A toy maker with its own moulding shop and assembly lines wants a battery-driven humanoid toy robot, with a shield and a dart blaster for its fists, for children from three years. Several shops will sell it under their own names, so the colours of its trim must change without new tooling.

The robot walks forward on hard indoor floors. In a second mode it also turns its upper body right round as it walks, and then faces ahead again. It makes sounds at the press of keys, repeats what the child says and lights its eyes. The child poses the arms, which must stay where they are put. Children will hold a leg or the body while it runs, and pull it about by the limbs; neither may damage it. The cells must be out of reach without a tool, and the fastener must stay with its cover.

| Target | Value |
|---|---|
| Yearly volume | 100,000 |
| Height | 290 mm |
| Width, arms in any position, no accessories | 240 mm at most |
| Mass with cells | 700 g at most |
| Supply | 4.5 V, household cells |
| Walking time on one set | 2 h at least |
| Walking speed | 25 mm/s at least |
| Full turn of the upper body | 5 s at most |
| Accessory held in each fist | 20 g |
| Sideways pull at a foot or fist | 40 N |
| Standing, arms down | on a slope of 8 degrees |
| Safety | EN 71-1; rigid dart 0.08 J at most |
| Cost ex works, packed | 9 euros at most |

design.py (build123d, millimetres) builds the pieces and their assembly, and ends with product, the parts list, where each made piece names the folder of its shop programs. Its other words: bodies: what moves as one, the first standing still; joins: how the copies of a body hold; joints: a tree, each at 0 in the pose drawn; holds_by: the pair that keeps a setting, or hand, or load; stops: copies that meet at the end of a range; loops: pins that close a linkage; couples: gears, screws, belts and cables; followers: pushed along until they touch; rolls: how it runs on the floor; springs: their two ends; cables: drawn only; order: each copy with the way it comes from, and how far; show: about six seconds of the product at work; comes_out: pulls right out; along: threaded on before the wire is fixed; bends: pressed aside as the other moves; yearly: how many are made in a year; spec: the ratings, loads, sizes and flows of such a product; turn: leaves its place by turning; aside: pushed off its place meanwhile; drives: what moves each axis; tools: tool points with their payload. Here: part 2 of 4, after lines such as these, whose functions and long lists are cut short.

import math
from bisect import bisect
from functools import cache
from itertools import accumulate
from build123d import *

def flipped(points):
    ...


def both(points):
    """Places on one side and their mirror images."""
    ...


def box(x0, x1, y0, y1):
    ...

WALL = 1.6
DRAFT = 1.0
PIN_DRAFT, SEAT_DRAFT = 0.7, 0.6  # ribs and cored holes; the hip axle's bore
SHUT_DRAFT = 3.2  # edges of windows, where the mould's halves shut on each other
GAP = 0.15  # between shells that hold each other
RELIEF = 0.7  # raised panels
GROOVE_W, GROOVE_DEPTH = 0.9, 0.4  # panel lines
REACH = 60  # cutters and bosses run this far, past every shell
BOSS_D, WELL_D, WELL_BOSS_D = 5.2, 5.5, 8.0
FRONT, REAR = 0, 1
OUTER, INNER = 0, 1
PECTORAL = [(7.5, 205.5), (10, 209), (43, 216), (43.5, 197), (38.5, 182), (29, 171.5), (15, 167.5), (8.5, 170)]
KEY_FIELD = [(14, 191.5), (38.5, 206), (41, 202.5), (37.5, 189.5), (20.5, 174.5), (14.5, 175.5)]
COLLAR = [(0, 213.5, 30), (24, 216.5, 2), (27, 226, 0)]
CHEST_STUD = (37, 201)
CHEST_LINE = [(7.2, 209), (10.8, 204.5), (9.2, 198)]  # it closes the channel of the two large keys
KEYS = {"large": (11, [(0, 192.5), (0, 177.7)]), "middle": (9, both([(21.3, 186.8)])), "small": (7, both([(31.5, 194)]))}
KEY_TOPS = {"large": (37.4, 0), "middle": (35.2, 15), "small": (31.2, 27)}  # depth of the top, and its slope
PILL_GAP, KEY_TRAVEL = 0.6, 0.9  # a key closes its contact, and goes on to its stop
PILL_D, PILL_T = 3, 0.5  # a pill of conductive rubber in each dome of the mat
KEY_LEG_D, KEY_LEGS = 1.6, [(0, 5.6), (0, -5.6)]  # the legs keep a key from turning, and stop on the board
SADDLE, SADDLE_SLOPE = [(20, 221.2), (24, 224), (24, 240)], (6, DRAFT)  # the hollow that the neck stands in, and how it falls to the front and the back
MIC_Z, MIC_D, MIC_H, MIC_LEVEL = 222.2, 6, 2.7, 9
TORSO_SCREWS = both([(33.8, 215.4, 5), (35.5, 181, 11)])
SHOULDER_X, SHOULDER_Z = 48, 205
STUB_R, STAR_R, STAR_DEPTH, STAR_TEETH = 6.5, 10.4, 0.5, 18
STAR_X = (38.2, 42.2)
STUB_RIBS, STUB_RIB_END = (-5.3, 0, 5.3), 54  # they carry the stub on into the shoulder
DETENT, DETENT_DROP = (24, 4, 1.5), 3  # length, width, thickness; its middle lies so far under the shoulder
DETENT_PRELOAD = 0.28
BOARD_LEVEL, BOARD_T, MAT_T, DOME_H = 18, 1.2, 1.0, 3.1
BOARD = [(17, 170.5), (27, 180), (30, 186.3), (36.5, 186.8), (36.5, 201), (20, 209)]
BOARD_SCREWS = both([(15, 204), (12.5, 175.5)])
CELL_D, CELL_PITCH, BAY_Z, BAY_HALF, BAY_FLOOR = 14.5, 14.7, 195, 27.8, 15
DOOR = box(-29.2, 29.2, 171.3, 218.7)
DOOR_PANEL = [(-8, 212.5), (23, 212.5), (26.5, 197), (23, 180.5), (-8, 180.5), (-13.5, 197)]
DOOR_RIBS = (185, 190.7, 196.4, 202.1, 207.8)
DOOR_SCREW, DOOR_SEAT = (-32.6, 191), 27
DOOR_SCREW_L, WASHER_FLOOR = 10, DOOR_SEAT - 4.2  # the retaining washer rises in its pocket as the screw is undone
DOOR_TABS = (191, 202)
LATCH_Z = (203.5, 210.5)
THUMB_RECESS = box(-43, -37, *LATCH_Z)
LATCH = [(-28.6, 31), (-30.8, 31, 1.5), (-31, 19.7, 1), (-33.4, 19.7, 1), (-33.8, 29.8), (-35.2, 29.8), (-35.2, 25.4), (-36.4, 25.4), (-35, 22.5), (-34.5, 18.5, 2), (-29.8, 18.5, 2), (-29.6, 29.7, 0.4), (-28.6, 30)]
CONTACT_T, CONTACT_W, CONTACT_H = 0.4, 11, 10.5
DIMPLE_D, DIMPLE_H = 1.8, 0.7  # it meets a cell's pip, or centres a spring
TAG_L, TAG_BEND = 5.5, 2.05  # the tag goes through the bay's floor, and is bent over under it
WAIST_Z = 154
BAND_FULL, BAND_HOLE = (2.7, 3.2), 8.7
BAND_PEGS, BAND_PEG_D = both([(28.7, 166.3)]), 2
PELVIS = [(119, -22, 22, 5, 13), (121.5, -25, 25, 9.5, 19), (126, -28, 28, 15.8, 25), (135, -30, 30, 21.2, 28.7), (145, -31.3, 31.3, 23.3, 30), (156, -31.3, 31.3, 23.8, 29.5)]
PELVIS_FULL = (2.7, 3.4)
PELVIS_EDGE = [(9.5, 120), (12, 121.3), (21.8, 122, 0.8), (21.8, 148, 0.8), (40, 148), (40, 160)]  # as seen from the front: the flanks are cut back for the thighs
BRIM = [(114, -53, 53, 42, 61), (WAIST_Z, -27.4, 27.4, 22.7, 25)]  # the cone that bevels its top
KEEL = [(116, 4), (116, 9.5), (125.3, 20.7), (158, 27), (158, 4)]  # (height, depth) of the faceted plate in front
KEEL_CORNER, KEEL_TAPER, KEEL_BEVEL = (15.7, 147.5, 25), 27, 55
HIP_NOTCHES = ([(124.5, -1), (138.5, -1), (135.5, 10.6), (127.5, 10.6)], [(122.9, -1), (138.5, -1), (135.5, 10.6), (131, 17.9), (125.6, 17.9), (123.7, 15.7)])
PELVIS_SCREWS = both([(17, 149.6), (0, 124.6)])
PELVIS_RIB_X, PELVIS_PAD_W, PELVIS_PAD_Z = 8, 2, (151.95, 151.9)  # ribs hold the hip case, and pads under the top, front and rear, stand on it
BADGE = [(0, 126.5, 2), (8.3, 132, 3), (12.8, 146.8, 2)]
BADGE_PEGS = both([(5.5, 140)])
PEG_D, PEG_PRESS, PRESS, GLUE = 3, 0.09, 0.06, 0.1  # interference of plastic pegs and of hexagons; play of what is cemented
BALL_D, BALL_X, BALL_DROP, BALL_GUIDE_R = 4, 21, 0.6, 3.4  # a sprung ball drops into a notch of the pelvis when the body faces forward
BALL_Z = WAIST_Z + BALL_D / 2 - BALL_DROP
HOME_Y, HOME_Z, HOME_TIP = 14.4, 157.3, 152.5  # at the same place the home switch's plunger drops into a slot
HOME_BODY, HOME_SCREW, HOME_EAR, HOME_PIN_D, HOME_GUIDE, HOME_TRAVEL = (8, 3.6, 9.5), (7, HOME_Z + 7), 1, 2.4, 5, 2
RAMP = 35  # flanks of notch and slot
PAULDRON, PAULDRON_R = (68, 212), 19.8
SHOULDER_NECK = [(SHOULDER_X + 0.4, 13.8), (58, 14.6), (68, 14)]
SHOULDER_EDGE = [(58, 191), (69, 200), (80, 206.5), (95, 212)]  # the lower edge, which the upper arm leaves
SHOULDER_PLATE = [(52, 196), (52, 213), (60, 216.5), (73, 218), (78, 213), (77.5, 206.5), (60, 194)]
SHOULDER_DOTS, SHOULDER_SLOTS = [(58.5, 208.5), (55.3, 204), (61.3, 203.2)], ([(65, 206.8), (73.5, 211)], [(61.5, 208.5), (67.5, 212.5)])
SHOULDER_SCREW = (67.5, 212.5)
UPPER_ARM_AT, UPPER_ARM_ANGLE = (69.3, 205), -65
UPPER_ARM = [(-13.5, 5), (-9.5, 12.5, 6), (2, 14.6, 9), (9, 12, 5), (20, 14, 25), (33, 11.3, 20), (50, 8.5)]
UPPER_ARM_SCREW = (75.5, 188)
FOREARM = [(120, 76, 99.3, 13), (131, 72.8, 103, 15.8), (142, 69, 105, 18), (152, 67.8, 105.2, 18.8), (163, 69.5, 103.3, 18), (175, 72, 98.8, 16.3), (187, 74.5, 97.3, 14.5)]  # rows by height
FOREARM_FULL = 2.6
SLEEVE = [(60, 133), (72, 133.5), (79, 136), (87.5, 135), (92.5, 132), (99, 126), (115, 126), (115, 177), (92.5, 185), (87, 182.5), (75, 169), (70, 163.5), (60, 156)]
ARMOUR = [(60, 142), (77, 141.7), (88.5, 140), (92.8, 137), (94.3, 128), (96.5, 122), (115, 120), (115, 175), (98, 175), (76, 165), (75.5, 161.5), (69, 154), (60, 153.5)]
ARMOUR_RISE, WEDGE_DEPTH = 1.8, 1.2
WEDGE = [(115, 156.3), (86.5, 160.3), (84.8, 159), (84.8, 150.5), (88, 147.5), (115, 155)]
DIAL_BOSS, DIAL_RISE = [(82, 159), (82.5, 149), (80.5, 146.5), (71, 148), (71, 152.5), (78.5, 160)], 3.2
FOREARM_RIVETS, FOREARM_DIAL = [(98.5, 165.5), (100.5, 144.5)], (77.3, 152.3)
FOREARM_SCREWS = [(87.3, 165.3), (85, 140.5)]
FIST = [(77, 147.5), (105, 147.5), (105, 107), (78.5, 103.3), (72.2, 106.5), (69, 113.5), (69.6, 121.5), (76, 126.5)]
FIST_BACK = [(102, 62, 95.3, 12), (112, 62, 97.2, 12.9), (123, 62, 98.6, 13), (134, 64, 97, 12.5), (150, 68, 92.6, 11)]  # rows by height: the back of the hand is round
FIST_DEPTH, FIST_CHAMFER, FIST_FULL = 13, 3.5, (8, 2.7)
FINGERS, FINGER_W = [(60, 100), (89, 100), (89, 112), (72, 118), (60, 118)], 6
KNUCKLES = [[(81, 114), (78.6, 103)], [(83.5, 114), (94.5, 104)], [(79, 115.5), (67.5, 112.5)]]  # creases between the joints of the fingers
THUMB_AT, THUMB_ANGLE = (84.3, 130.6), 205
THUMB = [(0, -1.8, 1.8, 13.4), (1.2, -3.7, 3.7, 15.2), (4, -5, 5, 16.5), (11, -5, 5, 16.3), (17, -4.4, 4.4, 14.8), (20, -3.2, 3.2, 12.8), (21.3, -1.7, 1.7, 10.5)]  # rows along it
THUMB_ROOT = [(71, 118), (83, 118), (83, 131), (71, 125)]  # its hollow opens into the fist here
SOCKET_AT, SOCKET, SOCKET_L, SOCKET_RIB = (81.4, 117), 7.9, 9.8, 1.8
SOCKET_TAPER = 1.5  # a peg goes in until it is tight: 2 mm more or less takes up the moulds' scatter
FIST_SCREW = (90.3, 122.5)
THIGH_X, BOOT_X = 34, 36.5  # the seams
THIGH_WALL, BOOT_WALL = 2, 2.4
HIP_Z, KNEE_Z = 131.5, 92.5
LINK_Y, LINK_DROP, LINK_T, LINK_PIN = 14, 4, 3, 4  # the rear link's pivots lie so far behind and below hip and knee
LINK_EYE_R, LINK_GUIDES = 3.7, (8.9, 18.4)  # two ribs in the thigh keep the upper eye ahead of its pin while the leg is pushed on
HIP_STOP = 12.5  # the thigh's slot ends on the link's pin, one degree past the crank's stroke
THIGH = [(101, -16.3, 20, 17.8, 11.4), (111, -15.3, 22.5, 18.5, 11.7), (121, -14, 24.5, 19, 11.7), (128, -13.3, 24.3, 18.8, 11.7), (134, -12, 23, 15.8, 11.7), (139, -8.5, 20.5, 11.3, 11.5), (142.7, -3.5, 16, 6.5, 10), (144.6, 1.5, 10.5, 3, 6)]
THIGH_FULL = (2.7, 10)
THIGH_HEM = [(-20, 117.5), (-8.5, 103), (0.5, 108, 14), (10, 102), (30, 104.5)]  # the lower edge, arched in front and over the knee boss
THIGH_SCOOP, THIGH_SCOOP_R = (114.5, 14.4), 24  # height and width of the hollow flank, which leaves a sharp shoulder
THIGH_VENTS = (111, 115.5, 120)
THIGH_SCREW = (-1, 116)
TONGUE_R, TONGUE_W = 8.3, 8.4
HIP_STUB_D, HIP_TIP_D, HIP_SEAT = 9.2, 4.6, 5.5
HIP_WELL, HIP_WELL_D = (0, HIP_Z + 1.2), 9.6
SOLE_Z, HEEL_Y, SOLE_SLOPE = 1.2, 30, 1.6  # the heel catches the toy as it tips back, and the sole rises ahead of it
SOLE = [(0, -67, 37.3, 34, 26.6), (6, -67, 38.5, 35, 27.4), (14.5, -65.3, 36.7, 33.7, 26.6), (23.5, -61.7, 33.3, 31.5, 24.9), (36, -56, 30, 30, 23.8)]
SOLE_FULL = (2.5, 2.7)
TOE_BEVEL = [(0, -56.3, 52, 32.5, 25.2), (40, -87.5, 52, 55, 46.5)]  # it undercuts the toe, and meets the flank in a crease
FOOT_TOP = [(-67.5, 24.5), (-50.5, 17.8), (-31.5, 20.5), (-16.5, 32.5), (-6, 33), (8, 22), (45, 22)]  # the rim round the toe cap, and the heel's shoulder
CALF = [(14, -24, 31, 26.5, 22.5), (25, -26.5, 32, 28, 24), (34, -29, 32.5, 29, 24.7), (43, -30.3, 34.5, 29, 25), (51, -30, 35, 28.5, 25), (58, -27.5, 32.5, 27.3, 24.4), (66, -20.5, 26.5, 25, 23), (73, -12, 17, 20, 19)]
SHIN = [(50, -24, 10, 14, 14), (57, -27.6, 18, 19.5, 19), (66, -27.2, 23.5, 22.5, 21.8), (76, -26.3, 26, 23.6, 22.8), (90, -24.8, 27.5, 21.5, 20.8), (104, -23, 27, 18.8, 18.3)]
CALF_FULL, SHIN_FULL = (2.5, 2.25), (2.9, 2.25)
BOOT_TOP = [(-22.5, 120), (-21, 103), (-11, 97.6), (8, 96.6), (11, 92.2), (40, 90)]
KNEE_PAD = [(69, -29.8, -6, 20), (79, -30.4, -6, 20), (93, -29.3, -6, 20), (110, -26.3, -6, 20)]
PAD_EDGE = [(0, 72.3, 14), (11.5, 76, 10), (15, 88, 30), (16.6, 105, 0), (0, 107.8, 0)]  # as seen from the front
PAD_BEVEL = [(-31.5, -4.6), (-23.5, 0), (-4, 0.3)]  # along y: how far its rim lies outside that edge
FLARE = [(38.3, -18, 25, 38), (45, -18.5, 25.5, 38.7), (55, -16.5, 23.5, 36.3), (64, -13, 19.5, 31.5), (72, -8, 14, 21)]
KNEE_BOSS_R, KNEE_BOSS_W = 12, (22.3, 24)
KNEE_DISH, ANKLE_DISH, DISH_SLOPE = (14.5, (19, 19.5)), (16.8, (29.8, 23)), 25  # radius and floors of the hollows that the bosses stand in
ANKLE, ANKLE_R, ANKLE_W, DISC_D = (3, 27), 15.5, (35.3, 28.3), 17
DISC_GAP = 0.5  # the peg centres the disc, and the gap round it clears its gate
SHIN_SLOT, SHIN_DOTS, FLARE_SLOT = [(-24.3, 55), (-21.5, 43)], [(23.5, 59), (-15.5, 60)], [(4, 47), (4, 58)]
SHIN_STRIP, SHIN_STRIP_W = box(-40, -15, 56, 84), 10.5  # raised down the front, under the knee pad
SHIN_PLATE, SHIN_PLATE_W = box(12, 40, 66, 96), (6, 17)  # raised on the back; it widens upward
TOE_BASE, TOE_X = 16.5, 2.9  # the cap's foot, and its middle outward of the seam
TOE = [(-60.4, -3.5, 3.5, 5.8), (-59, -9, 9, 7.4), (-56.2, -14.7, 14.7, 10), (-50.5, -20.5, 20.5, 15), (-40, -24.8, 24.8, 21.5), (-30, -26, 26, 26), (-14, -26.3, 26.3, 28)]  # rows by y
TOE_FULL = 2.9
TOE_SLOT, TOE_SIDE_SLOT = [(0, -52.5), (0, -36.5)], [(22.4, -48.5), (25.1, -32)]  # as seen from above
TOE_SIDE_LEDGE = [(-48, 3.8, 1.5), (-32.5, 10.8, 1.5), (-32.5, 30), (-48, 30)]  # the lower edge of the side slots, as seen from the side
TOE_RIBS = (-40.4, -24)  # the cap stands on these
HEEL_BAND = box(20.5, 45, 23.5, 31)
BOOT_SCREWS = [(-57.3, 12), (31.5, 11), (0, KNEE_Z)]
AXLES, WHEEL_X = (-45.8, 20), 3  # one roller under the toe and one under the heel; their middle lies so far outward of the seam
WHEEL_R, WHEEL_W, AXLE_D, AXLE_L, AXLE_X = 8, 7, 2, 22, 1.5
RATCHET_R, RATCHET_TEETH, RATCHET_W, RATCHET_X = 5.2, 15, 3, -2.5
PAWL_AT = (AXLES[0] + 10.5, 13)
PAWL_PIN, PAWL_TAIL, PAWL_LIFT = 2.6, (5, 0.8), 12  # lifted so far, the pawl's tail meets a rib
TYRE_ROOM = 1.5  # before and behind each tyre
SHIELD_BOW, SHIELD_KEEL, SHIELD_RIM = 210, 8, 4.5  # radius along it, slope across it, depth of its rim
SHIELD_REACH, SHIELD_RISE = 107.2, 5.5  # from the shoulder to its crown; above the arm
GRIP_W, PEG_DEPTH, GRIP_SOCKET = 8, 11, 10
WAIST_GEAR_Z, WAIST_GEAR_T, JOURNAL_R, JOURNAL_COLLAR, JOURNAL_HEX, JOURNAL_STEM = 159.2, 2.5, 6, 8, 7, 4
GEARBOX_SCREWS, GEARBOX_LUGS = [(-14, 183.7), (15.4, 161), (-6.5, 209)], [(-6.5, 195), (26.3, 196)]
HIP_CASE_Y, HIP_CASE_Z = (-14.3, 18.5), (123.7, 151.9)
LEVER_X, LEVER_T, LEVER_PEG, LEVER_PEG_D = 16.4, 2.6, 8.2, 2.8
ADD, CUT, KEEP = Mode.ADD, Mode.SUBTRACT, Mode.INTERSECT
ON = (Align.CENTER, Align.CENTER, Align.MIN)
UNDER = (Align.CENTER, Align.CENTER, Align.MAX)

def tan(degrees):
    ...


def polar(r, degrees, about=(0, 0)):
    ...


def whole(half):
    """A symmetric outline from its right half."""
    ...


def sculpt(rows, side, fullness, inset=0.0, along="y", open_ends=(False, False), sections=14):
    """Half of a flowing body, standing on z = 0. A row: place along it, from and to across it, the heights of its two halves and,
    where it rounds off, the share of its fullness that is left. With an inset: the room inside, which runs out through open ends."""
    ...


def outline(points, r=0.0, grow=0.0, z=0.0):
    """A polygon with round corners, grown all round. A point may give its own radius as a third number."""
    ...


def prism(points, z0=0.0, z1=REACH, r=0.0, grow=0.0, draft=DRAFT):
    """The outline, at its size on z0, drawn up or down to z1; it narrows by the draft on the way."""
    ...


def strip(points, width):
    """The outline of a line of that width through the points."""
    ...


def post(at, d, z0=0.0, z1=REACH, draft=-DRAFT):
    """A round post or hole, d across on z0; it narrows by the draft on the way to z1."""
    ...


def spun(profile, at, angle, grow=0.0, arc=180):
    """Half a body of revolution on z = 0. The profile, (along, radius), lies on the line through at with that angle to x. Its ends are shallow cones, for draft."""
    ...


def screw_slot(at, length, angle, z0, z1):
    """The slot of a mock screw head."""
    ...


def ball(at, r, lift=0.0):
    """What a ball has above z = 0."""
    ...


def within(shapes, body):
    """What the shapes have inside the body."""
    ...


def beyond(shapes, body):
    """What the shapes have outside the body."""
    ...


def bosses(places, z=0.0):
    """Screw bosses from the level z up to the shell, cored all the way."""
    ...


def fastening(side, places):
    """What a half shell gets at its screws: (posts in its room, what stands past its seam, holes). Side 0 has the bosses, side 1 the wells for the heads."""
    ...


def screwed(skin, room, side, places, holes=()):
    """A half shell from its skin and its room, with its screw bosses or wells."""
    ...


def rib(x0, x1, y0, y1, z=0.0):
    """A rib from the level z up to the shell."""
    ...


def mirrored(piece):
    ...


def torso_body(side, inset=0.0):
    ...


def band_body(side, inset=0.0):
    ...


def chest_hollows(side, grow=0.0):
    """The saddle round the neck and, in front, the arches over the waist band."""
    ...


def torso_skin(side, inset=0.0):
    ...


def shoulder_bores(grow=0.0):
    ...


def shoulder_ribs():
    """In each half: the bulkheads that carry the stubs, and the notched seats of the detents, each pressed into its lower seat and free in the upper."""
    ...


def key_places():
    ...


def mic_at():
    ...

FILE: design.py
@cache
def make_torso_front():
    with BuildPart() as panels:
        for pectoral, field in ((PECTORAL, KEY_FIELD), (flipped(PECTORAL), flipped(KEY_FIELD))):
            add(prism(pectoral, 5, r=3, draft=2 * DRAFT, z1=40))
            add(prism(field, 5, r=2.5, draft=-DRAFT, grow=-0.4), mode=CUT)
        add([prism(whole(COLLAR), -1, grow=0.4), *[post(at, 4.6, 5, 40, 0) for at in both([CHEST_STUD])]])
        add(torso_body(FRONT, -RELIEF), mode=KEEP)
        add(chest_hollows(FRONT), mode=CUT)
    with BuildPart() as room:
        add(torso_skin(FRONT, WALL))
        add([*fastening(FRONT, TORSO_SCREWS)[0], *shoulder_ribs()], mode=CUT)
        add(bosses(BOARD_SCREWS, BOARD_LEVEL + BOARD_T), mode=CUT)
        seat = [polar((MIC_D - PRESS) / math.sqrt(3), angle, mic_at()) for angle in range(30, 390, 60)]  # its flats grip the microphone
        add(post(mic_at(), MIC_D + 3.2, MIC_LEVEL) - prism(seat, MIC_LEVEL, MIC_LEVEL + MIC_H, draft=0) - post(mic_at(), MIC_D - 1, MIC_LEVEL, REACH, DRAFT), mode=CUT)
        add([post(at, d + 2.6, key_shoulder()) for d, at in key_places()], mode=CUT)  # key guides
    with BuildPart() as torso:
        add(torso_skin(FRONT))
        add(panels.part)
        add(beyond([prism(strip(whole(CHEST_LINE[::-1]), 1.4), 20, 40, draft=0)], torso_body(FRONT, GROOVE_DEPTH)), mode=CUT)
        add(room.part, mode=CUT)
        add([post(at, d + 0.4, key_shoulder() - 0.1) for d, at in key_places()], mode=CUT)
        add(post((0, MIC_Z), 1.8, MIC_LEVEL + 1, draft=0), mode=CUT)  # sound port
        add([band_body(FRONT, -GAP), *shoulder_bores()], mode=CUT)
    return torso.part


def key_shoulder():
    """The level at which the keys' flanges bear."""
    return BOARD_LEVEL + BOARD_T + DOME_H + 1.4


def bay(grow=0.0):
    """The cells' room, open to the back."""
    half = 1.5 * CELL_PITCH + 0.1
    return prism(box(-BAY_HALF, BAY_HALF, BAY_Z - half, BAY_Z + half), BAY_FLOOR - grow, r=0.6, grow=grow, draft=-DRAFT)


def door_shape():
    (x0, z0), _, (x1, z1), _ = DOOR
    ear = DOOR_SCREW[0] - 3.7
    return [(x0, z0, 1), (x1, z0, 2), (x1, z1, 3.5), (x0, z1, 3.5), (x0, DOOR_SCREW[1] + 3.6, 0.5), (ear, DOOR_SCREW[1] + 3.6, 3), (ear, DOOR_SCREW[1] - 3.6, 3), (x0, DOOR_SCREW[1] - 3.6, 0.5)]


def latch_window():
    return prism(box(-35.7, -BAY_HALF - 1.4, LATCH_Z[0] - 0.4, LATCH_Z[1] + 0.4), 17.5)


def under_door(wall, lip):
    """What lies under the door's wall. Along its top edge, where the back falls away, the door has a flat lip."""
    return torso_body(REAR, wall).split(Plane((0, DOOR[2][1] - lip, 24), z_dir=(0, -1, -tan(DRAFT))))


def door_rebate(grow=0.0):
    return beyond([prism(door_shape(), 23.8 - grow, grow=0.15 + grow, draft=-DRAFT)], under_door(WALL + 0.15 + grow, 2 + grow))


def tab_notches(grow=0.0):
    """The door's tabs pass over the bay's wall here, and reach under the shell."""
    return [prism(box(BAY_HALF - 1, DOOR[1][0] + 0.3, z - 3.2, z + 3.2), 27.4 - grow, grow=grow, draft=-DRAFT) for z in DOOR_TABS]


def contact_places():
    """(end of the bay, height, cells that it joins): the cells lie in series, plus at the top."""
    return [(-1, BAY_Z + CELL_PITCH, 1), (1, BAY_Z + CELL_PITCH / 2, 2), (-1, BAY_Z - CELL_PITCH / 2, 2), (1, BAY_Z - CELL_PITCH, 1)]


def contact_half(cells):
    return (CONTACT_W + (cells - 1) * CELL_PITCH) / 2


def contact_rails():
    """Rails on the bay's ends that hold the contacts by their edges."""
    rails = []
    for end, z, cells in contact_places():
        for way in (-1, 1):
            edge = z + way * contact_half(cells)
            rails.append(prism(box(*sorted((end * (BAY_HALF - 1.6), end * (BAY_HALF + 0.5))), *sorted((edge - way * 0.9, edge + way * 2.4))), BAY_FLOOR - 0.5, BAY_FLOOR + 8, draft=PIN_DRAFT))
    return rails


def contact_slots():
    slots = []
    for end, z, cells in contact_places():
        across = sorted((end * (BAY_HALF - CONTACT_T - 0.1), end * (BAY_HALF + 0.03)))
        slots.append(prism(box(*across, z - contact_half(cells) - 0.1, z + contact_half(cells) + 0.1), BAY_FLOOR + 1, BAY_FLOOR + 9, draft=-PIN_DRAFT))
        slots.append(prism(box(*sorted((end * (BAY_HALF - 1), end * BAY_HALF)), z - 2.1, z + 2.1), BAY_FLOOR - 3, BAY_FLOOR + 2, draft=0))  # for the tag
    return slots


@cache
def make_torso_rear():
    with BuildPart() as room:
        add(torso_skin(REAR, WALL))
        add([*shoulder_ribs(), bay(1.4), post(DOOR_SCREW, 9.2, WASHER_FLOOR - 1.4), post(DOOR_SCREW, 4.6, DOOR_SEAT - DOOR_SCREW_L - 0.3)], mode=CUT)
        add([rib(x - 2.6, x + 2.6, z + 2, z + 8) for x, z, _ in TORSO_SCREWS[::2]], mode=CUT)  # they tie the upper wells to the wall
        add(rib(-SADDLE[1][0], SADDLE[1][0], DOOR[2][1] - 0.8, SADDLE[0][1] + 1, BAY_FLOOR - 0.6), mode=CUT)  # it ties the bay to the saddle
        add(beyond([prism(door_shape(), 22.4, grow=1.4, draft=-DRAFT)], torso_body(REAR, 2 * WALL - 0.2)), mode=CUT)  # the door's ledge
        add(bosses(flipped(GEARBOX_LUGS), WALL), mode=CUT)
    with BuildPart() as torso:
        add(screwed(torso_skin(REAR), room.part, REAR, TORSO_SCREWS, [bay(), latch_window()]))
        add([door_rebate(), beyond([prism(THUMB_RECESS, 10, 40, 1.2, draft=-DRAFT)], torso_body(REAR, 0.6))], mode=CUT)
        add([post(DOOR_SCREW, 6.9, DOOR_SEAT - 1.4), post(DOOR_SCREW, 4.8, WASHER_FLOOR), post(DOOR_SCREW, 1.6, DOOR_SEAT - DOOR_SCREW_L - 1), *tab_notches(), *(prism(box(DOOR[1][0] + 0.1, DOOR[1][0] + 2.6, z - 3.2, z + 3.2), 26, 29.2, draft=0) for z in DOOR_TABS)], mode=CUT)
        add([prism(box(-BAY_HALF + 6, BAY_HALF - 6, z - 0.7, z + 0.7), BAY_FLOOR - 0.5, BAY_FLOOR + 3) for z in (BAY_Z - CELL_PITCH / 2, BAY_Z + CELL_PITCH / 2)])
        add(contact_rails())
        add(contact_slots(), mode=CUT)
        add([band_body(REAR, -GAP), *shoulder_bores()], mode=CUT)
    return torso.part


@cache
def make_battery_door():
    with BuildPart() as grille:
        add(prism(DOOR_PANEL, 25, r=3, z1=40))
        add(torso_body(REAR, -1.2), mode=KEEP)
        slats = within([prism(box(-20, 30, z - 2, z + 2), 25, 40, draft=0) for z in DOOR_RIBS], prism(DOOR_PANEL, 24, r=3, grow=-2.2, draft=0))
        add(beyond(slats.solids(), torso_body(REAR, -0.3)), mode=CUT)
    with BuildPart() as door:
        add(within([prism(door_shape(), 24, draft=0)], torso_body(REAR)))
        add(grille.part)
        add(under_door(WALL, 1.2), mode=CUT)
        add(within([post(DOOR_SCREW, 6.6, DOOR_SEAT - 1.4)], torso_body(REAR, 0.5)))
        add([post(DOOR_SCREW, 4.5, DOOR_SEAT), post(DOOR_SCREW, 2.4, draft=0)], mode=CUT)
        edge = DOOR[1][0]
        for z in DOOR_TABS:
            add([prism(box(edge - 1.4, edge + 1.6, z - 3, z + 3), 27.7, 29.05, draft=0), prism(box(edge - 1.4, edge, z - 3, z + 3), 28, 30.6, draft=0)])
        with BuildSketch(Plane.XZ.offset(-LATCH_Z[1])):  # the latch: a springy U with a barb and a thumb piece
            add(Face(outline(LATCH)))
        extrude(amount=LATCH_Z[1] - LATCH_Z[0])
    return door.part


def key_cap(size):
    d, (top, slope) = KEYS[size][0], KEY_TOPS[size]
    foot, shoulder = BOARD_LEVEL + BOARD_T + DOME_H, key_shoulder()
    crown = Pos(0, 0, top) * Rot(0, slope, 0) * Pos(0, 0, -2 * d) * Rot(90, 0, 0) * Solid.make_sphere(2 * d)
    with BuildPart() as hollow:
        add(post((0, 0), d - 2.2, foot, top + 3, PIN_DRAFT))
        add(Pos(0, 0, -1.3) * crown, mode=KEEP)
        add(prism(box(-0.5, 0.5, -d, d), foot, draft=-0.5), mode=CUT)  # the rib that presses the mat
    with BuildPart() as key:
        add(post((0, 0), d, shoulder, top + 3, 0.5))
        add(crown, mode=KEEP)
        add(post((0, 0), d + 1.8, foot, shoulder, 0))
        add(prism(strip([(0, 1.2 * y) for _, y in KEY_LEGS], 2.4), foot, shoulder, 1, draft=0))
        add([post(at, KEY_LEG_D, foot, BOARD_LEVEL + BOARD_T + KEY_TRAVEL, 0) for at in KEY_LEGS])
        add(hollow.part, mode=CUT)
    return key.part


@cache
def make_large_key():
    return key_cap("large")


@cache
def make_middle_key():
    return key_cap("middle")


@cache
def make_small_key():
    return key_cap("small")


# ---------------------------------------------------------------- waist band and pelvis


def upright(r, z0, z1):
    """Half a round bar on the waist axis."""
    return spun([(z0, r), (z1, r)], (0, 0), 90)


def faced(profile):
    """Half a body on the waist axis, from (height, radius), with flat ends that bear thrust."""
    section = [(0, profile[0][0]), *((-r, z) for z, r in profile), (0, profile[-1][0])]
    return Solid.revolve(Face(Wire.make_polygon(section)), 180, Axis.Y)


def ball_x(side):
    """Where the waist's ball lies, as that half sees it."""
    return BALL_X if side == FRONT else -BALL_X


def band_openings(side, grow=0.0):
    """For the gearbox's foot, the ball's guide and the home switch's plunger."""
    half = HOME_PIN_D / 2 + 0.6
    slot = prism(box(-half, half, WAIST_Z - 1, WAIST_Z + 3), 0, HOME_Y + half + grow, grow=grow, draft=PIN_DRAFT)
    return [*(Pos(x, 0) * upright(r + grow, WAIST_Z - 1, WAIST_Z + 4) for x, r in ((0, BAND_HOLE), (ball_x(side), BALL_GUIDE_R + 0.2))), *[slot] * side]


def band_half(side):
    """Two round pegs of the front half are pressed into hexagonal holes of the rear half, whose flats give."""
    with BuildPart() as room:
        add(band_body(side, WALL))
        if side == FRONT:
            add([post(at, BAND_PEG_D) for at in BAND_PEGS], mode=CUT)
            add([rib(*sorted((x, 1.15 * x)), z - 0.6, z + 0.6) for x, z in BAND_PEGS], mode=CUT)
        else:
            for at in BAND_PEGS:
                seat = [polar((BAND_PEG_D - PRESS) / math.sqrt(3), angle, at) for angle in range(0, 360, 60)]
                add(post(at, BAND_PEG_D + 2.4) - prism(seat, 0, 2.6, draft=0) - prism(seat, 2.6, 25, draft=PIN_DRAFT), mode=CUT)
    with BuildPart() as band:
        add(band_body(side))
        add([room.part, *band_openings(side)], mode=CUT)
        if side == FRONT:
            add([post(at, BAND_PEG_D, 0, -2.4, 0) for at in BAND_PEGS])
            add([post(at, BAND_PEG_D, -2.4, -3, 30) for at in BAND_PEGS])  # lead-ins
    return band.part


@cache
def make_waist_band_front():
    return band_half(FRONT)


@cache
def make_waist_band_rear():
    return band_half(REAR)


@cache
def pelvis_body(side, inset=0.0):
    return sculpt(PELVIS, side, (PELVIS_FULL[side],) * 2, inset, open_ends=(True, True), sections=11)


@cache
def keel(inset=0.0):
    """A flat face that narrows downward between two bevels, and breaks back under the badge."""
    bevel = Plane(KEEL_CORNER, z_dir=(*polar(tan(KEEL_BEVEL), -KEEL_TAPER), 1)).offset(-inset)
    with BuildPart() as plate:
        add(Plane.YZ * prism(KEEL, 0, 40, grow=-inset, draft=0))
        split(bisect_by=bevel, keep=Keep.BOTTOM)
        mirror(about=Plane.YZ)
    return plate.part


@cache
def pelvis_skin(side, inset=0.0):
    with BuildPart() as skin:
        add(pelvis_body(side, inset))
        if side == FRONT:
            add(within([keel(inset)], prism(box(-25, 25, 110, 160))))
        add(sculpt(BRIM, side, (PELVIS_FULL[side],) * 2, inset, open_ends=(True, False), sections=2), mode=KEEP)
        add(prism(whole(PELVIS_EDGE), -1, 40, grow=-inset, draft=0.6), mode=KEEP)
    return skin.part


def vee_bottom(centre, r):
    """The height at which two ramps meet under a ball that touches both."""
    return centre - r / math.cos(math.radians(RAMP))


def ball_notch(side, grow=0.0):
    """Each half has one ramp of it, on its seam."""
    x, low = ball_x(side) - 2.5 - grow, vee_bottom(BALL_Z, BALL_D / 2 + grow)
    return Solid.extrude(Face(Wire.make_polygon([(x, low, 0), (x, low + 3 * tan(RAMP), 3), (x, low + 3 * tan(RAMP), 0)])), (5 + 2 * grow, 0, 0))


def home_slot(grow=0.0):
    low = vee_bottom(HOME_TIP + HOME_PIN_D / 2, HOME_PIN_D / 2 + 0.15)
    return prism(whole([(0.8, WAIST_Z - 2.6), *((x, low + x * tan(RAMP)) for x in (0.8, 4))]), 0, HOME_Y + HOME_PIN_D + grow, grow=grow, draft=0.5)


def hip_notches(side, grow=0.0):
    notch = Plane.YZ * prism(HIP_NOTCHES[side], LEVER_X + LEVER_T + 0.5, 30, grow=grow, draft=0)
    return [notch, notch.mirror(Plane.YZ)]


def pelvis_openings(side, grow=0.0):
    """For the journal, the waist's ball and the home switch."""
    return [upright(JOURNAL_COLLAR + 0.1 + grow, WAIST_Z - 3, WAIST_Z + 2), ball_notch(side, grow), *[home_slot(grow)] * side]


def pelvis_ties(side):
    """Ribs that tie the bosses to the walls close by, and back the ball's notch."""
    (x, z), (_, low) = PELVIS_SCREWS[:2]
    ties = [rib(x - 1.6, BALL_X + 3.2, z + 2, WAIST_Z), rib(x + 1.4, x + 4.2, z - 2.7 - 1.1 * side, z + 2.5)]
    return [*ties, *(tie.mirror(Plane.YZ) for tie in ties), rib(-1.2 - side, 1.2 + side, 118, low - 2)]


def pelvis_half(side):
    with BuildPart() as room:
        add(pelvis_skin(side, WALL))
        add([*fastening(side, PELVIS_SCREWS)[0], *pelvis_ties(side)], mode=CUT)
        for x in (-PELVIS_RIB_X, PELVIS_RIB_X):
            add(rib(x - 0.5, x + 0.5, 126, 144, abs(HIP_CASE_Y[side]) + GAP), mode=CUT)  # it holds the hip case
            add(rib(x - PELVIS_PAD_W / 2, x + PELVIS_PAD_W / 2, PELVIS_PAD_Z[side], WAIST_Z), mode=CUT)  # it keeps the track of ball and plunger at its height
    with BuildPart() as pelvis:
        add(pelvis_skin(side))
        if side == REAR:
            add(within([prism(whole([(7, 130.5), (15, 136), (12, 146)]), 8, 40, 2)], pelvis_body(side, -RELIEF)))
        add(room.part, mode=CUT)
        if side == FRONT:
            add(fastening(side, PELVIS_SCREWS)[1])
            add(beyond([prism(whole(BADGE), 12, grow=GAP, draft=0)], keel(0.3)), mode=CUT)
            add([post(at, PEG_D, 12, draft=0) for at in BADGE_PEGS], mode=CUT)
        add([*fastening(side, PELVIS_SCREWS)[2], *pelvis_openings(side), *hip_notches(side)], mode=CUT)
    return pelvis.part


@cache
def make_pelvis_front():
    return pelvis_half(FRONT)


@cache
def make_pelvis_rear():
    return pelvis_half(REAR)


@cache
def make_badge():
    with BuildPart() as badge:
        add(within([prism(whole(BADGE), 12, draft=0)], keel(-1.3)))
        add(beyond([prism(whole([(0, 131, 1), (5.3, 135.5, 2), (5.8, 143.5, 0.5)]), 12, draft=0)], keel(-0.9)), mode=CUT)
        add(keel(0.2), mode=CUT)
        add([post(at, PEG_D - GLUE, 19.5, 23.8, 0) for at in BADGE_PEGS])
    return badge.part


@cache
def make_key_mat():  # moulded over its six pills
    pocket = [(0, PILL_GAP + PILL_T), (PILL_D / 2, PILL_GAP + PILL_T), (PILL_D / 2, PILL_GAP)]
    dome = [*pocket, (1.85, PILL_GAP), (1.9, DOME_H - 1.3), (3.3, 0.5), (3.3, 0), (4.2, 0), (4.2, MAT_T), (3.5, MAT_T), (2.3, DOME_H - 0.8), (2.3, DOME_H), (0, DOME_H)]
    with BuildPart() as domes:
        with BuildSketch(Plane.XZ):
            Polygon(*dome, align=None)
        revolve(axis=Axis.Z)
    with BuildPart() as mat:
        add(prism(whole(BOARD), 0, MAT_T, 2, draft=0))
        add([*(post(at, 7.6, draft=0) for _, at in key_places()), *(post(at, BOSS_D + 0.3, draft=0) for at in BOARD_SCREWS)], mode=CUT)
        with Locations(*[at for _, at in key_places()]):
            add(domes.part)
            with Locations(*KEY_LEGS):
                Cylinder(KEY_LEG_D / 2 + 0.2, 2 * MAT_T, mode=CUT)
    return mat.part


def contact_shape(cells):
    """A plate for the bay's rails, with a lead-in at its lower corners and a tag."""
    half = contact_half(cells)
    return whole([(1.7, -TAG_L, 0.5), (1.7, 0, 0.3), (half - 0.6, 0, 0.3), (half, 1.2, 0.3), (half, CONTACT_H, 1)])


def contact_hole():
    return (0, 1.45 - TAG_L), 1.5


def dimples(cells):
    return both([((cells - 1) * CELL_PITCH / 2, CELL_D / 2 - 1)])


def contact_blank(cells):
    """A contact as it leaves the die."""
    with BuildPart() as plate:
        add(prism(contact_shape(cells), 0, CONTACT_T, draft=0))
        add(post(*contact_hole(), draft=0), mode=CUT)
        for z, mode in ((CONTACT_T, ADD), (0, CUT)):
            with Locations(*[(*at, z) for at in dimples(cells)]):
                Cone(DIMPLE_D / 2 + DIMPLE_H, DIMPLE_D / 2, DIMPLE_H, align=ON, mode=mode)
    return plate.part

def contact(cells):
    """The same with its tag bent over."""
    blank, hinge, arc = contact_blank(cells), Axis((0, -TAG_BEND, 2 * CONTACT_T), (-1, 0, 0)), 0.75 * math.pi * CONTACT_T
    with BuildPart() as plate:
        add(blank)
        split(bisect_by=Plane.XZ.offset(TAG_BEND), keep=Keep.BOTTOM)
        revolve(plate.faces().sort_by(Axis.Y)[0], hinge, 90)
        add((Pos(0, arc, 0) * blank.split(Plane.XZ.offset(TAG_BEND + arc))).rotate(hinge, 90))
    return plate.part


@cache
def make_end_contact():
    return contact(1)


@cache
def make_bridge_contact():
    return contact(2)


@cache
def make_shoulder_detent():
    length, width, thick = DETENT
    nose = 1 + DETENT_PRELOAD
    with BuildPart() as leaf:
        with BuildSketch():
            under = [(-length / 2, 0), (DETENT_DROP - 4.6, 0), (DETENT_DROP, -nose), (DETENT_DROP + 4.6, 0), (length / 2, 0)]
            Polygon(*under, *[(x, y + thick) for x, y in under[::-1]], align=None)
        extrude(amount=width, taper=PIN_DRAFT)
    return leaf.part


# ---------------------------------------------------------------- arms
# Each half is built once; the half for the other arm is its mirror image.


def upper_arm_body(inset=0.0):
    return spun(UPPER_ARM, UPPER_ARM_AT, UPPER_ARM_ANGLE, grow=-inset)


def star():
    """The stub's toothed flange, whole on the front half. Its teeth are so shallow that it leaves the mould."""
    with BuildPart() as flange:
        with BuildSketch(Plane.YZ.offset(STAR_X[0])), Locations((SHOULDER_Z, 0)):
            Polygon(*[polar(STAR_R - STAR_DEPTH * (k % 2), k * 180 / STAR_TEETH) for k in range(2 * STAR_TEETH)], align=None)
        extrude(amount=STAR_X[1] - STAR_X[0])
        add(Compound([prism(box(*STAR_X, 180, 230), 0, way * (STAR_R + 1), draft=PIN_DRAFT) for way in (1, -1)]), mode=KEEP)
    return flange.part


def stub_start(side):
    return STAR_X[1] + (-1.1, 0.85)[side]


def shoulder_skin(side, inset=0.0):
    with BuildPart() as skin:
        add(ball(PAULDRON, PAULDRON_R - inset, -0.5))
        add(spun([(SHOULDER_NECK[0][0] - 0.3, STUB_R), *SHOULDER_NECK], (0, SHOULDER_Z), 0, -inset))
        add(prism([*SHOULDER_EDGE, (95, 180), (58, 180)], -1, r=0, grow=inset, draft=-DRAFT), mode=CUT)
        add(spun([(stub_start(side) + inset, STUB_R - inset), (SHOULDER_X + 4, STUB_R - inset)], (0, SHOULDER_Z), 0))
    return skin.part


def shoulder_half(side):
    with BuildPart() as plate:
        add(within([prism(SHOULDER_PLATE, -1, 30, 4)], ball(PAULDRON, PAULDRON_R + RELIEF, -0.5)))
        add(prism([*SHOULDER_EDGE, (95, 180), (58, 180)], -1, grow=0.6, draft=-DRAFT), mode=CUT)
    with BuildPart() as shoulder:
        add([shoulder_skin(side), plate.part])
        if side == FRONT:
            add(star())
        seams = [prism(strip([polar(8, a, PAULDRON), polar(17.5, a, PAULDRON)], GROOVE_W), 4, 30, draft=0) for a in (45, 105)]
        add(beyond(seams, ball(PAULDRON, PAULDRON_R - GROOVE_DEPTH, -0.5)), mode=CUT)
        dimples = [post(at, 3, 4, 30, 0) for at in SHOULDER_DOTS] + [prism(strip(SHOULDER_SLOTS[side], 3), 4, 30, 1.3, draft=0)]
        add(beyond(dimples, shoulder_skin(side, 0.2)), mode=CUT)
    with BuildPart() as room:
        add(shoulder_skin(side, WALL))
        add([rib(STAR_X[1], STUB_RIB_END, SHOULDER_Z + y - 0.6, SHOULDER_Z + y + 0.6) for y in STUB_RIBS], mode=CUT)
    return screwed(shoulder.part, [room.part, shoulder_mouth()], side, [SHOULDER_SCREW])


def shoulder_mouth(grow=0.0):
    with BuildPart() as mouth:
        add(upper_arm_body(-GAP - grow))
        add(prism([*SHOULDER_EDGE, (95, 180), (58, 180)], -1, grow=WALL + 3, draft=0), mode=KEEP)
    return mouth.part


def passages(side, places):
    """Holes for the bosses of the shell that closes round this one."""
    return [post(at, (BOSS_D, WELL_BOSS_D)[side] + 2 * GAP) for at in places]


def upper_arm_half(side):
    return screwed(upper_arm_body(), upper_arm_body(WALL), side, [UPPER_ARM_SCREW], passages(side, [SHOULDER_SCREW, FOREARM_SCREWS[0]]))


@cache
def forearm_body(inset=0.0):
    return sculpt(FOREARM, FRONT, (FOREARM_FULL,) * 2, inset, sections=8)


def forearm_skin(inset=0.0, sunk=0.0):
    """The sleeve and the plate over it."""
    layers = ((SLEEVE, inset), (ARMOUR, inset + sunk - ARMOUR_RISE))
    return [within([prism(edges, -1, 30, grow=-inset)], forearm_body(depth)) for edges, depth in layers]


def forearm_mouths(grow=0.0):
    return [upper_arm_body(-GAP - grow), fist_body(-GAP - grow)]


def forearm_half(side):
    with BuildPart() as armour:
        add(forearm_skin())
        add(beyond([prism(WEDGE, -1, 30, 0.8, draft=-DRAFT)], forearm_body(WEDGE_DEPTH - ARMOUR_RISE)), mode=CUT)
        add(beyond([post(at, 3.6, 4, 30, 0) for at in FOREARM_RIVETS], forearm_body(GROOVE_DEPTH - ARMOUR_RISE)), mode=CUT)
        if side == FRONT:
            add(within([prism(DIAL_BOSS, 3, 30, 1, draft=2 * DRAFT, grow=0.5)], forearm_body(-DIAL_RISE)))
            add(beyond([post(FOREARM_DIAL, 6.5, 4, 30, 0)], forearm_body(0.7 - DIAL_RISE)), mode=CUT)
            add(beyond([screw_slot(FOREARM_DIAL, 5, 135, 4, 30)], forearm_body(1.2 - DIAL_RISE)), mode=CUT)
    return screwed(armour.part, [*forearm_skin(WALL, 0.8), *forearm_mouths()], side, FOREARM_SCREWS)


@cache
def fist_body(inset=0.0):
    knee = FIST_DEPTH - FIST_CHAMFER - inset
    levels = ((-1, 0), (knee, -knee * tan(SHUT_DRAFT)), (knee + 2 * FIST_CHAMFER, -3.6))
    with BuildPart() as fist:
        add(Solid.make_loft([outline(FIST, 0, grow - inset, z) for z, grow in levels], ruled=True))
        add(sculpt(FIST_BACK, FRONT, FIST_FULL, inset, sections=6), mode=KEEP)
    return fist.part


def socket(grow=0.0):
    """The oblong hole through the fist, which grips a round peg by its flats."""
    x, z = SOCKET_AT
    return prism(box(x - SOCKET / 2, x + SOCKET / 2, z - SOCKET_L / 2, z + SOCKET_L / 2), 0, REACH, 2.5, grow, -SOCKET_TAPER)


def socket_ribs():
    """They centre the peg along the hole."""
    x, z = SOCKET_AT
    spans = [sorted((z + way * SOCKET / 2, z + way * (SOCKET_L / 2 + 1))) for way in (1, -1)]
    return [prism(box(x - SOCKET_RIB / 2, x + SOCKET_RIB / 2, *span), 0, FIST_DEPTH - 2, draft=SOCKET_TAPER) for span in spans]


def thumb(inset=0.0):
    """It lies across the fist's front, and runs down to the seam."""
    return Pos(*THUMB_AT) * Rot(0, 0, THUMB_ANGLE) * sculpt(THUMB, FRONT, (3.2, 3.2), inset, "x", sections=11)


def fist_half(side):
    with BuildPart() as skin:
        add(fist_body())
        add(beyond([prism(strip(line, GROOVE_W), FINGER_W + 2, 20, draft=0) for line in KNUCKLES], fist_body(GROOVE_DEPTH)), mode=CUT)
        add(within([prism(FINGERS, 0, FINGER_W)], fist_body(-0.6)))  # the two middle fingers stand proud
        if side == FRONT:
            add(thumb())
    with BuildPart() as room:
        add(fist_body(WALL))
        if side == FRONT:
            add([thumb(1.4), prism(THUMB_ROOT, 0, FIST_DEPTH - WALL - 0.5, draft=8)])
        add([socket(1.4), rib(SOCKET_AT[0], FIST_SCREW[0] - 1.5, FIST_SCREW[1] - 3.5, FIST_SCREW[1] - 0.3)], mode=CUT)
        if side == REAR:
            add(rib(FIST_SCREW[0] + 2, 99, FIST_SCREW[1] - 2.6, FIST_SCREW[1] + 2.6), mode=CUT)
    hole = socket() - socket_ribs() if side == FRONT else socket(0.2)
    return screwed(skin.part, room.part, side, [FIST_SCREW], [hole, *passages(side, FOREARM_SCREWS[1:])])


@cache
def make_left_shoulder_front():
    return shoulder_half(FRONT)


@cache
def make_right_shoulder_rear():
    return shoulder_half(REAR)


def make_right_shoulder_front():
    return mirrored(make_left_shoulder_front())


def make_left_shoulder_rear():
    return mirrored(make_right_shoulder_rear())


@cache
def make_left_upper_arm_front():
    return upper_arm_half(FRONT)


@cache
def make_right_upper_arm_rear():
    return upper_arm_half(REAR)


def make_right_upper_arm_front():
    return mirrored(make_left_upper_arm_front())


def make_left_upper_arm_rear():
    return mirrored(make_right_upper_arm_rear())


@cache
def make_left_forearm_front():
    return forearm_half(FRONT)


@cache
def make_right_forearm_rear():
    return forearm_half(REAR)


def make_right_forearm_front():
    return mirrored(make_left_forearm_front())


def make_left_forearm_rear():
    return mirrored(make_right_forearm_rear())


@cache
def make_left_fist_front():
    return fist_half(FRONT)


@cache
def make_right_fist_rear():
    return fist_half(REAR)


def make_right_fist_front():
    return mirrored(make_left_fist_front())


def make_left_fist_rear():
    return mirrored(make_right_fist_rear())


# ---------------------------------------------------------------- legs
# Each half is built once; the half for the other leg is its mirror image.


def dish(at, r, floor, inset=0.0):
    """A round hollow with a sloping rim."""
    return post(at, 2 * (r + inset * tan(45 - DISH_SLOPE / 2)), floor - inset, floor + 15, -DISH_SLOPE)


@cache
def thigh_body(side, inset=0.0):
    height, width = THIGH_SCOOP
    with BuildPart() as thigh:
        add(sculpt(THIGH, side, (THIGH_FULL[side],) * 2, inset, sections=13))
        add(prism([*THIGH_HEM, (30, 150), (-20, 150)], -1, 30, grow=-inset), mode=KEEP)
        if side == OUTER:
            with Locations((0, height, width + THIGH_SCOOP_R)):
                Cylinder(THIGH_SCOOP_R + inset, REACH, rotation=(0, 90, 180), mode=CUT)
    return thigh.part


def tongue(inset=0.0):
    """The thigh's lower end, which turns between the knee bosses."""
    shape = [(-TONGUE_R, KNEE_Z - TONGUE_R, TONGUE_R - 0.9), (TONGUE_R, KNEE_Z - TONGUE_R, TONGUE_R - 0.9), (TONGUE_R - 0.5, 114, 0), (-12, 114, 0), (-12.5, 101, 2)]
    return prism(shape, 0, TONGUE_W - inset, grow=-inset)


def thigh_skin(side, inset=0.0):
    return [thigh_body(side, inset), tongue(inset)]


def link_slot(grow=0.0):
    return prism(box(LINK_Y - 5.3, LINK_Y + 4.5, THIGH[0][0], THIGH[0][0] + 7), 0, LINK_T / 2 + 0.5 + grow, grow=grow, draft=0)


def lever_pegs():
    return both([(LEVER_PEG, HIP_Z)])


def pin_slot():
    """The link's pin passes through this arc of the thigh. Its ends are the leg's stops."""
    r, middle, play = math.hypot(LINK_Y, LINK_DROP), -math.degrees(math.atan2(LINK_DROP, LINK_Y)), 0.3
    half = HIP_STOP - math.degrees(play / r)
    with BuildSketch(Plane.XY.offset(4)) as slot:
        SlotArc(Edge.make_three_point_arc(*[polar(r, middle + a, (0, HIP_Z)) for a in (-half, 0, half)]), LINK_PIN + 2 * play)
    return slot.sketch


def thigh_half(side):
    hip, eye = (0, HIP_Z), HIP_Z - LINK_DROP
    posts, spigots, wells = fastening(side, [THIGH_SCREW])
    guides = [box(*sorted((y, y + way * 1.2)), eye - 3, eye + 3) for y, way in zip(LINK_GUIDES, (-1, 1))] if side == OUTER else []
    with BuildPart() as room:
        add(thigh_skin(side, THIGH_WALL))
        add([*posts, post(*((HIP_WELL, HIP_WELL_D + 2.4), (hip, HIP_STUB_D + 3.8))[side], 0.2), *(prism(guide, 0, 20, draft=-PIN_DRAFT) for guide in guides)], mode=CUT)
    with BuildPart() as thigh:
        add(thigh_skin(side))
        if side == OUTER:
            vents = [prism(strip([(-4, z + 2), (4, z + 2), (9, z - 2)], 2), 5, 30, draft=0) for z in THIGH_VENTS]
            add(beyond(vents, thigh_body(side, 0.8)), mode=CUT)
        add([room.part, link_slot(), *wells], mode=CUT)
        add(post((0, KNEE_Z), (BOSS_D, WELL_BOSS_D)[side] + 0.7, draft=0), mode=CUT)
        if side == OUTER:
            add([*spigots, *(prism(guide, 0, -LINK_T / 2, draft=0) for guide in guides)])
            add([post(hip, HIP_TIP_D + 0.7, draft=0), post(HIP_WELL, HIP_WELL_D, HIP_SEAT - 0.2)], mode=CUT)  # the tip only keeps the leg on
        else:
            add([post(hip, HIP_STUB_D + 0.2), *(post(at, LEVER_PEG_D + 0.1, 6, draft=0) + post(at, LEVER_PEG_D + 0.1, 6, -1) for at in lever_pegs())], mode=CUT)
            extrude(pin_slot(), 16, dir=(0, 0, 1), mode=CUT)
    return thigh.part


@cache
def toe_dome(inset=0.0):
    """The toe cap's body, standing on its foot: x across, y along."""
    return sculpt(TOE, 0, (TOE_FULL,) * 2, inset, open_ends=(False, inset > 0), sections=13)


def toe_in_boot(side, inset):
    """The same with a skirt, as that half of the boot sees it. Its floor has draft."""
    way = 1 if side == OUTER else -1
    dome = toe_dome(inset) + Solid.extrude(toe_dome(inset).faces().sort_by(Axis.Z)[0], (0, 0, -4))
    half = (Plane((0, TOE_BASE, way * TOE_X), x_dir=(0, 0, 1), z_dir=(0, 1, 0)) * dome).split(Plane.XY)
    return half.split(Plane((0, TOE_BASE - 1.8 + inset, 0), z_dir=(0, 1, -tan(DRAFT))))


@cache
def calf(side, inset=0.0):
    return sculpt(CALF, side, CALF_FULL, inset, sections=11)


@cache
def shin(side, inset=0.0):
    r, floors = KNEE_DISH
    with BuildPart() as body:
        add(sculpt(SHIN, side, SHIN_FULL, inset, sections=9))
        add(dish((0, KNEE_Z), r, floors[side], inset), mode=CUT)
    return body.part


@cache
def knee_pad(inset=0.0):
    """A shield-shaped plate with a bevelled rim."""
    rims = [Plane((y, 0, 0), x_dir=(0, 0, 1), z_dir=(-1, 0, 0)) * outline(whole(PAD_EDGE), grow=grow - 1.15 * inset) for y, grow in PAD_BEVEL]
    with BuildPart() as pad:
        add(sculpt(KNEE_PAD, 0, (3, 3), inset, sections=5))
        add(Solid.make_loft(rims, ruled=True), mode=KEEP)
    return pad.part


def foot_outline(inset=0.0):
    """The foot as seen from the side."""
    (toe, _), *_, (heel, _) = FOOT_TOP
    edge = [(HEEL_Y, SOLE_Z), (toe, SOLE_Z + (HEEL_Y - toe) * tan(SOLE_SLOPE)), *FOOT_TOP, (heel, SOLE_Z)]
    return prism(edge, 0, 40, grow=-inset)


@cache
def foot(side, inset=0.0):
    r, floors = ANKLE_DISH
    with BuildPart() as body:
        add(sculpt(SOLE, side, SOLE_FULL, inset, sections=7))
        add(foot_outline(inset), mode=KEEP)
        add(sculpt(TOE_BEVEL, side, SOLE_FULL, inset, open_ends=(True, True), sections=2), mode=KEEP)
        add(dish(ANKLE, r, floors[side], inset), mode=CUT)
    return body.part


@cache
def flare(inset=0.0):
    """The calf's outer armour. It ends in a step above the ankle."""
    return sculpt(FLARE, 0, (2.7, 2.7), inset, sections=7)


def barrel(at, r, width, edge, inset=0.0):
    """A round boss with a rounded face, about the pull."""
    with BuildPart() as boss:
        add(post(at, 2 * (r - inset) + 1.2, 0, width - inset, 2 * DRAFT))
        fillet(boss.edges().group_by(Axis.Z)[-1], edge - inset)
    return boss.part


def boot_skin(side, inset=0.0):
    bodies = [foot(side, inset), calf(side, inset), shin(side, inset), knee_pad(inset), barrel(ANKLE, ANKLE_R, ANKLE_W[side], 4, inset), knee_boss(side, inset)]
    return bodies + [flare(inset)] if side == OUTER else bodies


def boot_mouth(side, grow=0.0):
    """The opening for the thigh: up to the knee boss's level, and beyond it."""
    shape, level = [*BOOT_TOP, (40, 120)], knee_cap_level(side).origin.Z
    waist = outline(shape, grow=grow - level * tan(SHUT_DRAFT), z=level)
    return Solid.make_loft([outline(shape, grow=grow + tan(SHUT_DRAFT), z=-1), waist, outline(shape, grow=grow, z=2 * level + 2)], ruled=True)


def knee_face(side):
    """How far the tongue's flank, with its play, lies from the boot's seam."""
    return TONGUE_W + 0.3 + (THIGH_X - BOOT_X) * (1 if side == OUTER else -1)


def knee_boss(side, inset=0.0):
    return Pos(0, KNEE_Z) * Rot(0, 0, -120) * barrel((0, 0), KNEE_BOSS_R, KNEE_BOSS_W[side], 5, inset)


def knee_cap_level(side):
    """Above the boot's mouth, the knee boss begins this far from the seam."""
    return Plane.XY.offset(knee_face(side) + 5.5)


def wheel_flank(side, y):
    """How far from the seam that half's bearing stands, clear of the roller or its ratchet."""
    if side == OUTER:
        return WHEEL_X + WHEEL_W / 2 + 0.4
    return (RATCHET_W / 2 - RATCHET_X if y == AXLES[0] else WHEEL_W / 2 - WHEEL_X) + 0.4


def wheel_windows(side, grow=0.0):
    return [prism(box(y - WHEEL_R - TYRE_ROOM, y + WHEEL_R + TYRE_ROOM, -1, WHEEL_R - 1), 0, wheel_flank(side, y) + grow, grow=grow, draft=SHUT_DRAFT) for y in AXLES]


def heel_window(grow=0.0):
    return prism(HEEL_BAND, 0, 40, grow=0.6 + grow, draft=PIN_DRAFT)


def link_foot():
    return LINK_Y, KNEE_Z - LINK_DROP


def pawl_stop():
    """A rib on the sole, under the pawl's tail."""
    y, z, _ = Vector(PAWL_AT) + Vector(PAWL_TAIL[0], -PAWL_TAIL[1]).rotate(Axis.Z, -PAWL_LIFT)
    return rib(y - 1.1, y + 0.3, SOLE_Z, z - 0.02)


def pawl_flank(way):
    """Where a post meets the pawl's outer (1) or inner (-1) face, outward of the seam."""
    return RATCHET_X + way * (RATCHET_W / 2 + 0.3)


def boot_posts(side):
    """Screw bosses, axle bearings, and the pivots of link and pawl."""
    link_y, link_z = link_foot()
    link_face = 0 if side == OUTER else BOOT_X - THIGH_X + LINK_T / 2 + 0.3
    posts = [*fastening(side, BOOT_SCREWS)[0], rib(-0.6, 0.6, KNEE_Z - 10.5, KNEE_Z + 6.5, knee_face(side)) - post((0, KNEE_Z), BOSS_D - 1)]
    posts += [rib(y - 2.2, y + 2.2, SOLE_Z, WHEEL_R + 2.3, wheel_flank(side, y)) - post((y, WHEEL_R), AXLE_D + 0.4, wheel_flank(side, y), REACH, PIN_DRAFT) for y in AXLES]
    posts += [rib(y - 0.7, y + 0.7, SOLE_Z, TOE_BASE - 0.3, 16) for y in TOE_RIBS]
    posts += [post(PAWL_AT, PAWL_PIN + 1.2, max(0, -pawl_flank(-1) * side)), rib(link_y - 0.6, link_y + 0.6, link_z - 9, link_z - 2.3, link_face + 1)]
    (toe_y, toe_z), (heel_y, heel_z) = BOOT_SCREWS[:2]
    half = (BOSS_D, WELL_BOSS_D)[side] / 2 - 0.8
    posts += [rib(toe_y - 9, toe_y, toe_z - half, toe_z + half) - post((toe_y, toe_z), 2 * half), rib(heel_y + 1.6, heel_y + 9, heel_z - half, heel_z + half)]  # they tie both screws to the wall
    if side == OUTER:
        return [*posts, post(ANKLE, DISC_D + 3.6, ANKLE_W[side] - BOOT_WALL), post(link_foot(), LINK_PIN + 1, link_face)]
    return [*posts, pawl_stop(), post(link_foot(), LINK_PIN + 2.6, link_face) - post(link_foot(), LINK_PIN + 0.25, 0, REACH, PIN_DRAFT)]


def shin_plates(side):
    (_, low), _, (_, top), _ = SHIN_PLATE
    narrow, wide = SHIN_PLATE_W
    plate = prism(SHIN_PLATE, -1, 30).split(Plane((0, low, narrow), z_dir=(0, wide - narrow, low - top)))
    return within([plate, prism(SHIN_STRIP, -1, SHIN_STRIP_W)], shin(side, -RELIEF))


def boot_half(side):
    _, beyond_seam, wells = fastening(side, BOOT_SCREWS)
    with BuildPart() as room:
        add(boot_skin(side, BOOT_WALL))
        add(toe_in_boot(side, -GAP))
        add(boot_posts(side), mode=CUT)
    with BuildPart() as boot:
        add([*boot_skin(side), shin_plates(side)])
        add(boot_mouth(side), mode=CUT)
        add(knee_boss(side).split(knee_cap_level(side)))
        add(beyond([prism(strip(SHIN_SLOT, 2.4), 5, 40, 1, draft=0), *(post(at, 4, 5, 40, 0) for at in SHIN_DOTS)], calf(side, GROOVE_DEPTH)), mode=CUT)
        add(room.part, mode=CUT)
        add(beyond_seam)
        add([*wheel_windows(side), heel_window(), *wells], mode=CUT)
        add([post(ANKLE, DISC_D + 2 * DISC_GAP, ANKLE_W[side] - 0.6, draft=0), post(ANKLE, 5, draft=0)], mode=CUT)
        if side == OUTER:
            add([beyond([prism(strip(FLARE_SLOT, 3), 25, 45, 1.3, draft=0)], flare(GROOVE_DEPTH)), post((0, KNEE_Z), WELL_D, KNEE_BOSS_W[side] - GROOVE_DEPTH, draft=0)], mode=CUT)
            add([post(link_foot(), LINK_PIN + 1, 0.1, THIGH_X - BOOT_X + LINK_T / 2 + 0.3, 0), post(link_foot(), LINK_PIN + 0.06, 0, -8, PIN_DRAFT)])
            add([post(PAWL_AT, PAWL_PIN + 1.2, 0, pawl_flank(1), 0), post(PAWL_AT, PAWL_PIN, 0, pawl_flank(-1) + 0.1, 0)])
    return boot.part


@cache
def make_toe_cap():
    side_slot = prism(strip(TOE_SIDE_SLOT, 4), 2, 28, 1.8, draft=0) & Plane.YZ * prism(TOE_SIDE_LEDGE, 12, 30, draft=0)
    with BuildPart() as cap:
        add(toe_dome())
        add(beyond([prism(strip(TOE_SLOT, 4.4), 2, 40, 2, draft=0), side_slot, side_slot.mirror(Plane.YZ)], toe_dome(GROOVE_DEPTH)), mode=CUT)
        add(toe_dome(BOOT_WALL), mode=CUT)
    return cap.part


def heel_shell(inset):
    """The whole calf at the band's height, upright, with its back toward +z."""
    rows = [[low + share * (high - low) for low, high in zip(*CALF[1:3])] for share in (-1, 2)]
    outer, inner = (sculpt(rows, side, CALF_FULL, inset, sections=2) for side in (OUTER, INNER))
    return Rot(0, -90, 0) * outer.fuse(inner.mirror(Plane.XY))


@cache
def make_left_heel_band():
    (y0, z0), _, (y1, z1), _ = HEEL_BAND
    with BuildPart() as band:
        add(within([prism(box(-40, 40, z0, z1), y0, y1, draft=PIN_DRAFT)], heel_shell(-0.3)))
        add(within([prism(box(-40, 40, z0 - 0.3, z1 + 2), y0, y1, draft=PIN_DRAFT)], heel_shell(BOOT_WALL + 0.2)))  # flange
        add(heel_shell(BOOT_WALL + 1.3), mode=CUT)
    return band.part


def make_right_heel_band():
    return mirrored(make_left_heel_band())


@cache
def make_ankle_disc():
    with BuildPart() as disc:
        Cylinder(DISC_D / 2, 1.6, align=ON)
        chamfer(disc.edges().group_by(Axis.Z)[-1], 0.6)
        Cylinder((5 - GLUE) / 2, 3, align=UNDER)
        chamfer(disc.edges().group_by(Axis.Z)[0], 0.3)
        Cylinder(1.3, 3, align=UNDER, mode=CUT)
    return disc.part


@cache
def make_left_thigh_outer():
    return thigh_half(OUTER)


@cache
def make_right_thigh_inner():
    return thigh_half(INNER)


def make_right_thigh_outer():
    return mirrored(make_left_thigh_outer())


def make_left_thigh_inner():
    return mirrored(make_right_thigh_inner())


@cache
def make_left_boot_outer():
    return boot_half(OUTER)


@cache
def make_right_boot_inner():
    return boot_half(INNER)


def make_right_boot_outer():
    return mirrored(make_left_boot_outer())


def make_left_boot_inner():
    return mirrored(make_right_boot_inner())


# ---------------------------------------------------------------- shield and blaster


@cache
def shield_dome(inset=0.0):
    """A shallow roof, bowed along its ridge, with its crown on z = 0."""
    with BuildPart() as dome:
        with BuildSketch(Plane.XZ):
            with BuildLine():
                ridge = Polyline((-45, -inset - 45 * tan(SHIELD_KEEL)), (0, -inset), (45, -inset - 45 * tan(SHIELD_KEEL)))
                Polyline(ridge @ 1, (45, -30), (-45, -30), ridge @ 0)
            make_face()
        half = revolve(axis=Axis((0, 0, -SHIELD_BOW), (1, 0, 0)), revolution_arc=40, mode=Mode.PRIVATE)
        add(half.rotate(Axis((0, 0, -SHIELD_BOW), (1, 0, 0)), -20))
    return dome.part


def shield_post():
    return 0, FIST_DEPTH + 3.5 + GRIP_W / 2 + 0.5 - SHIELD_RISE


def shield_plate(shape, rise, grow=0.0):
    return within([prism(shape, -20, 5, grow=grow + 0.2, draft=PIN_DRAFT)], shield_dome(-rise))
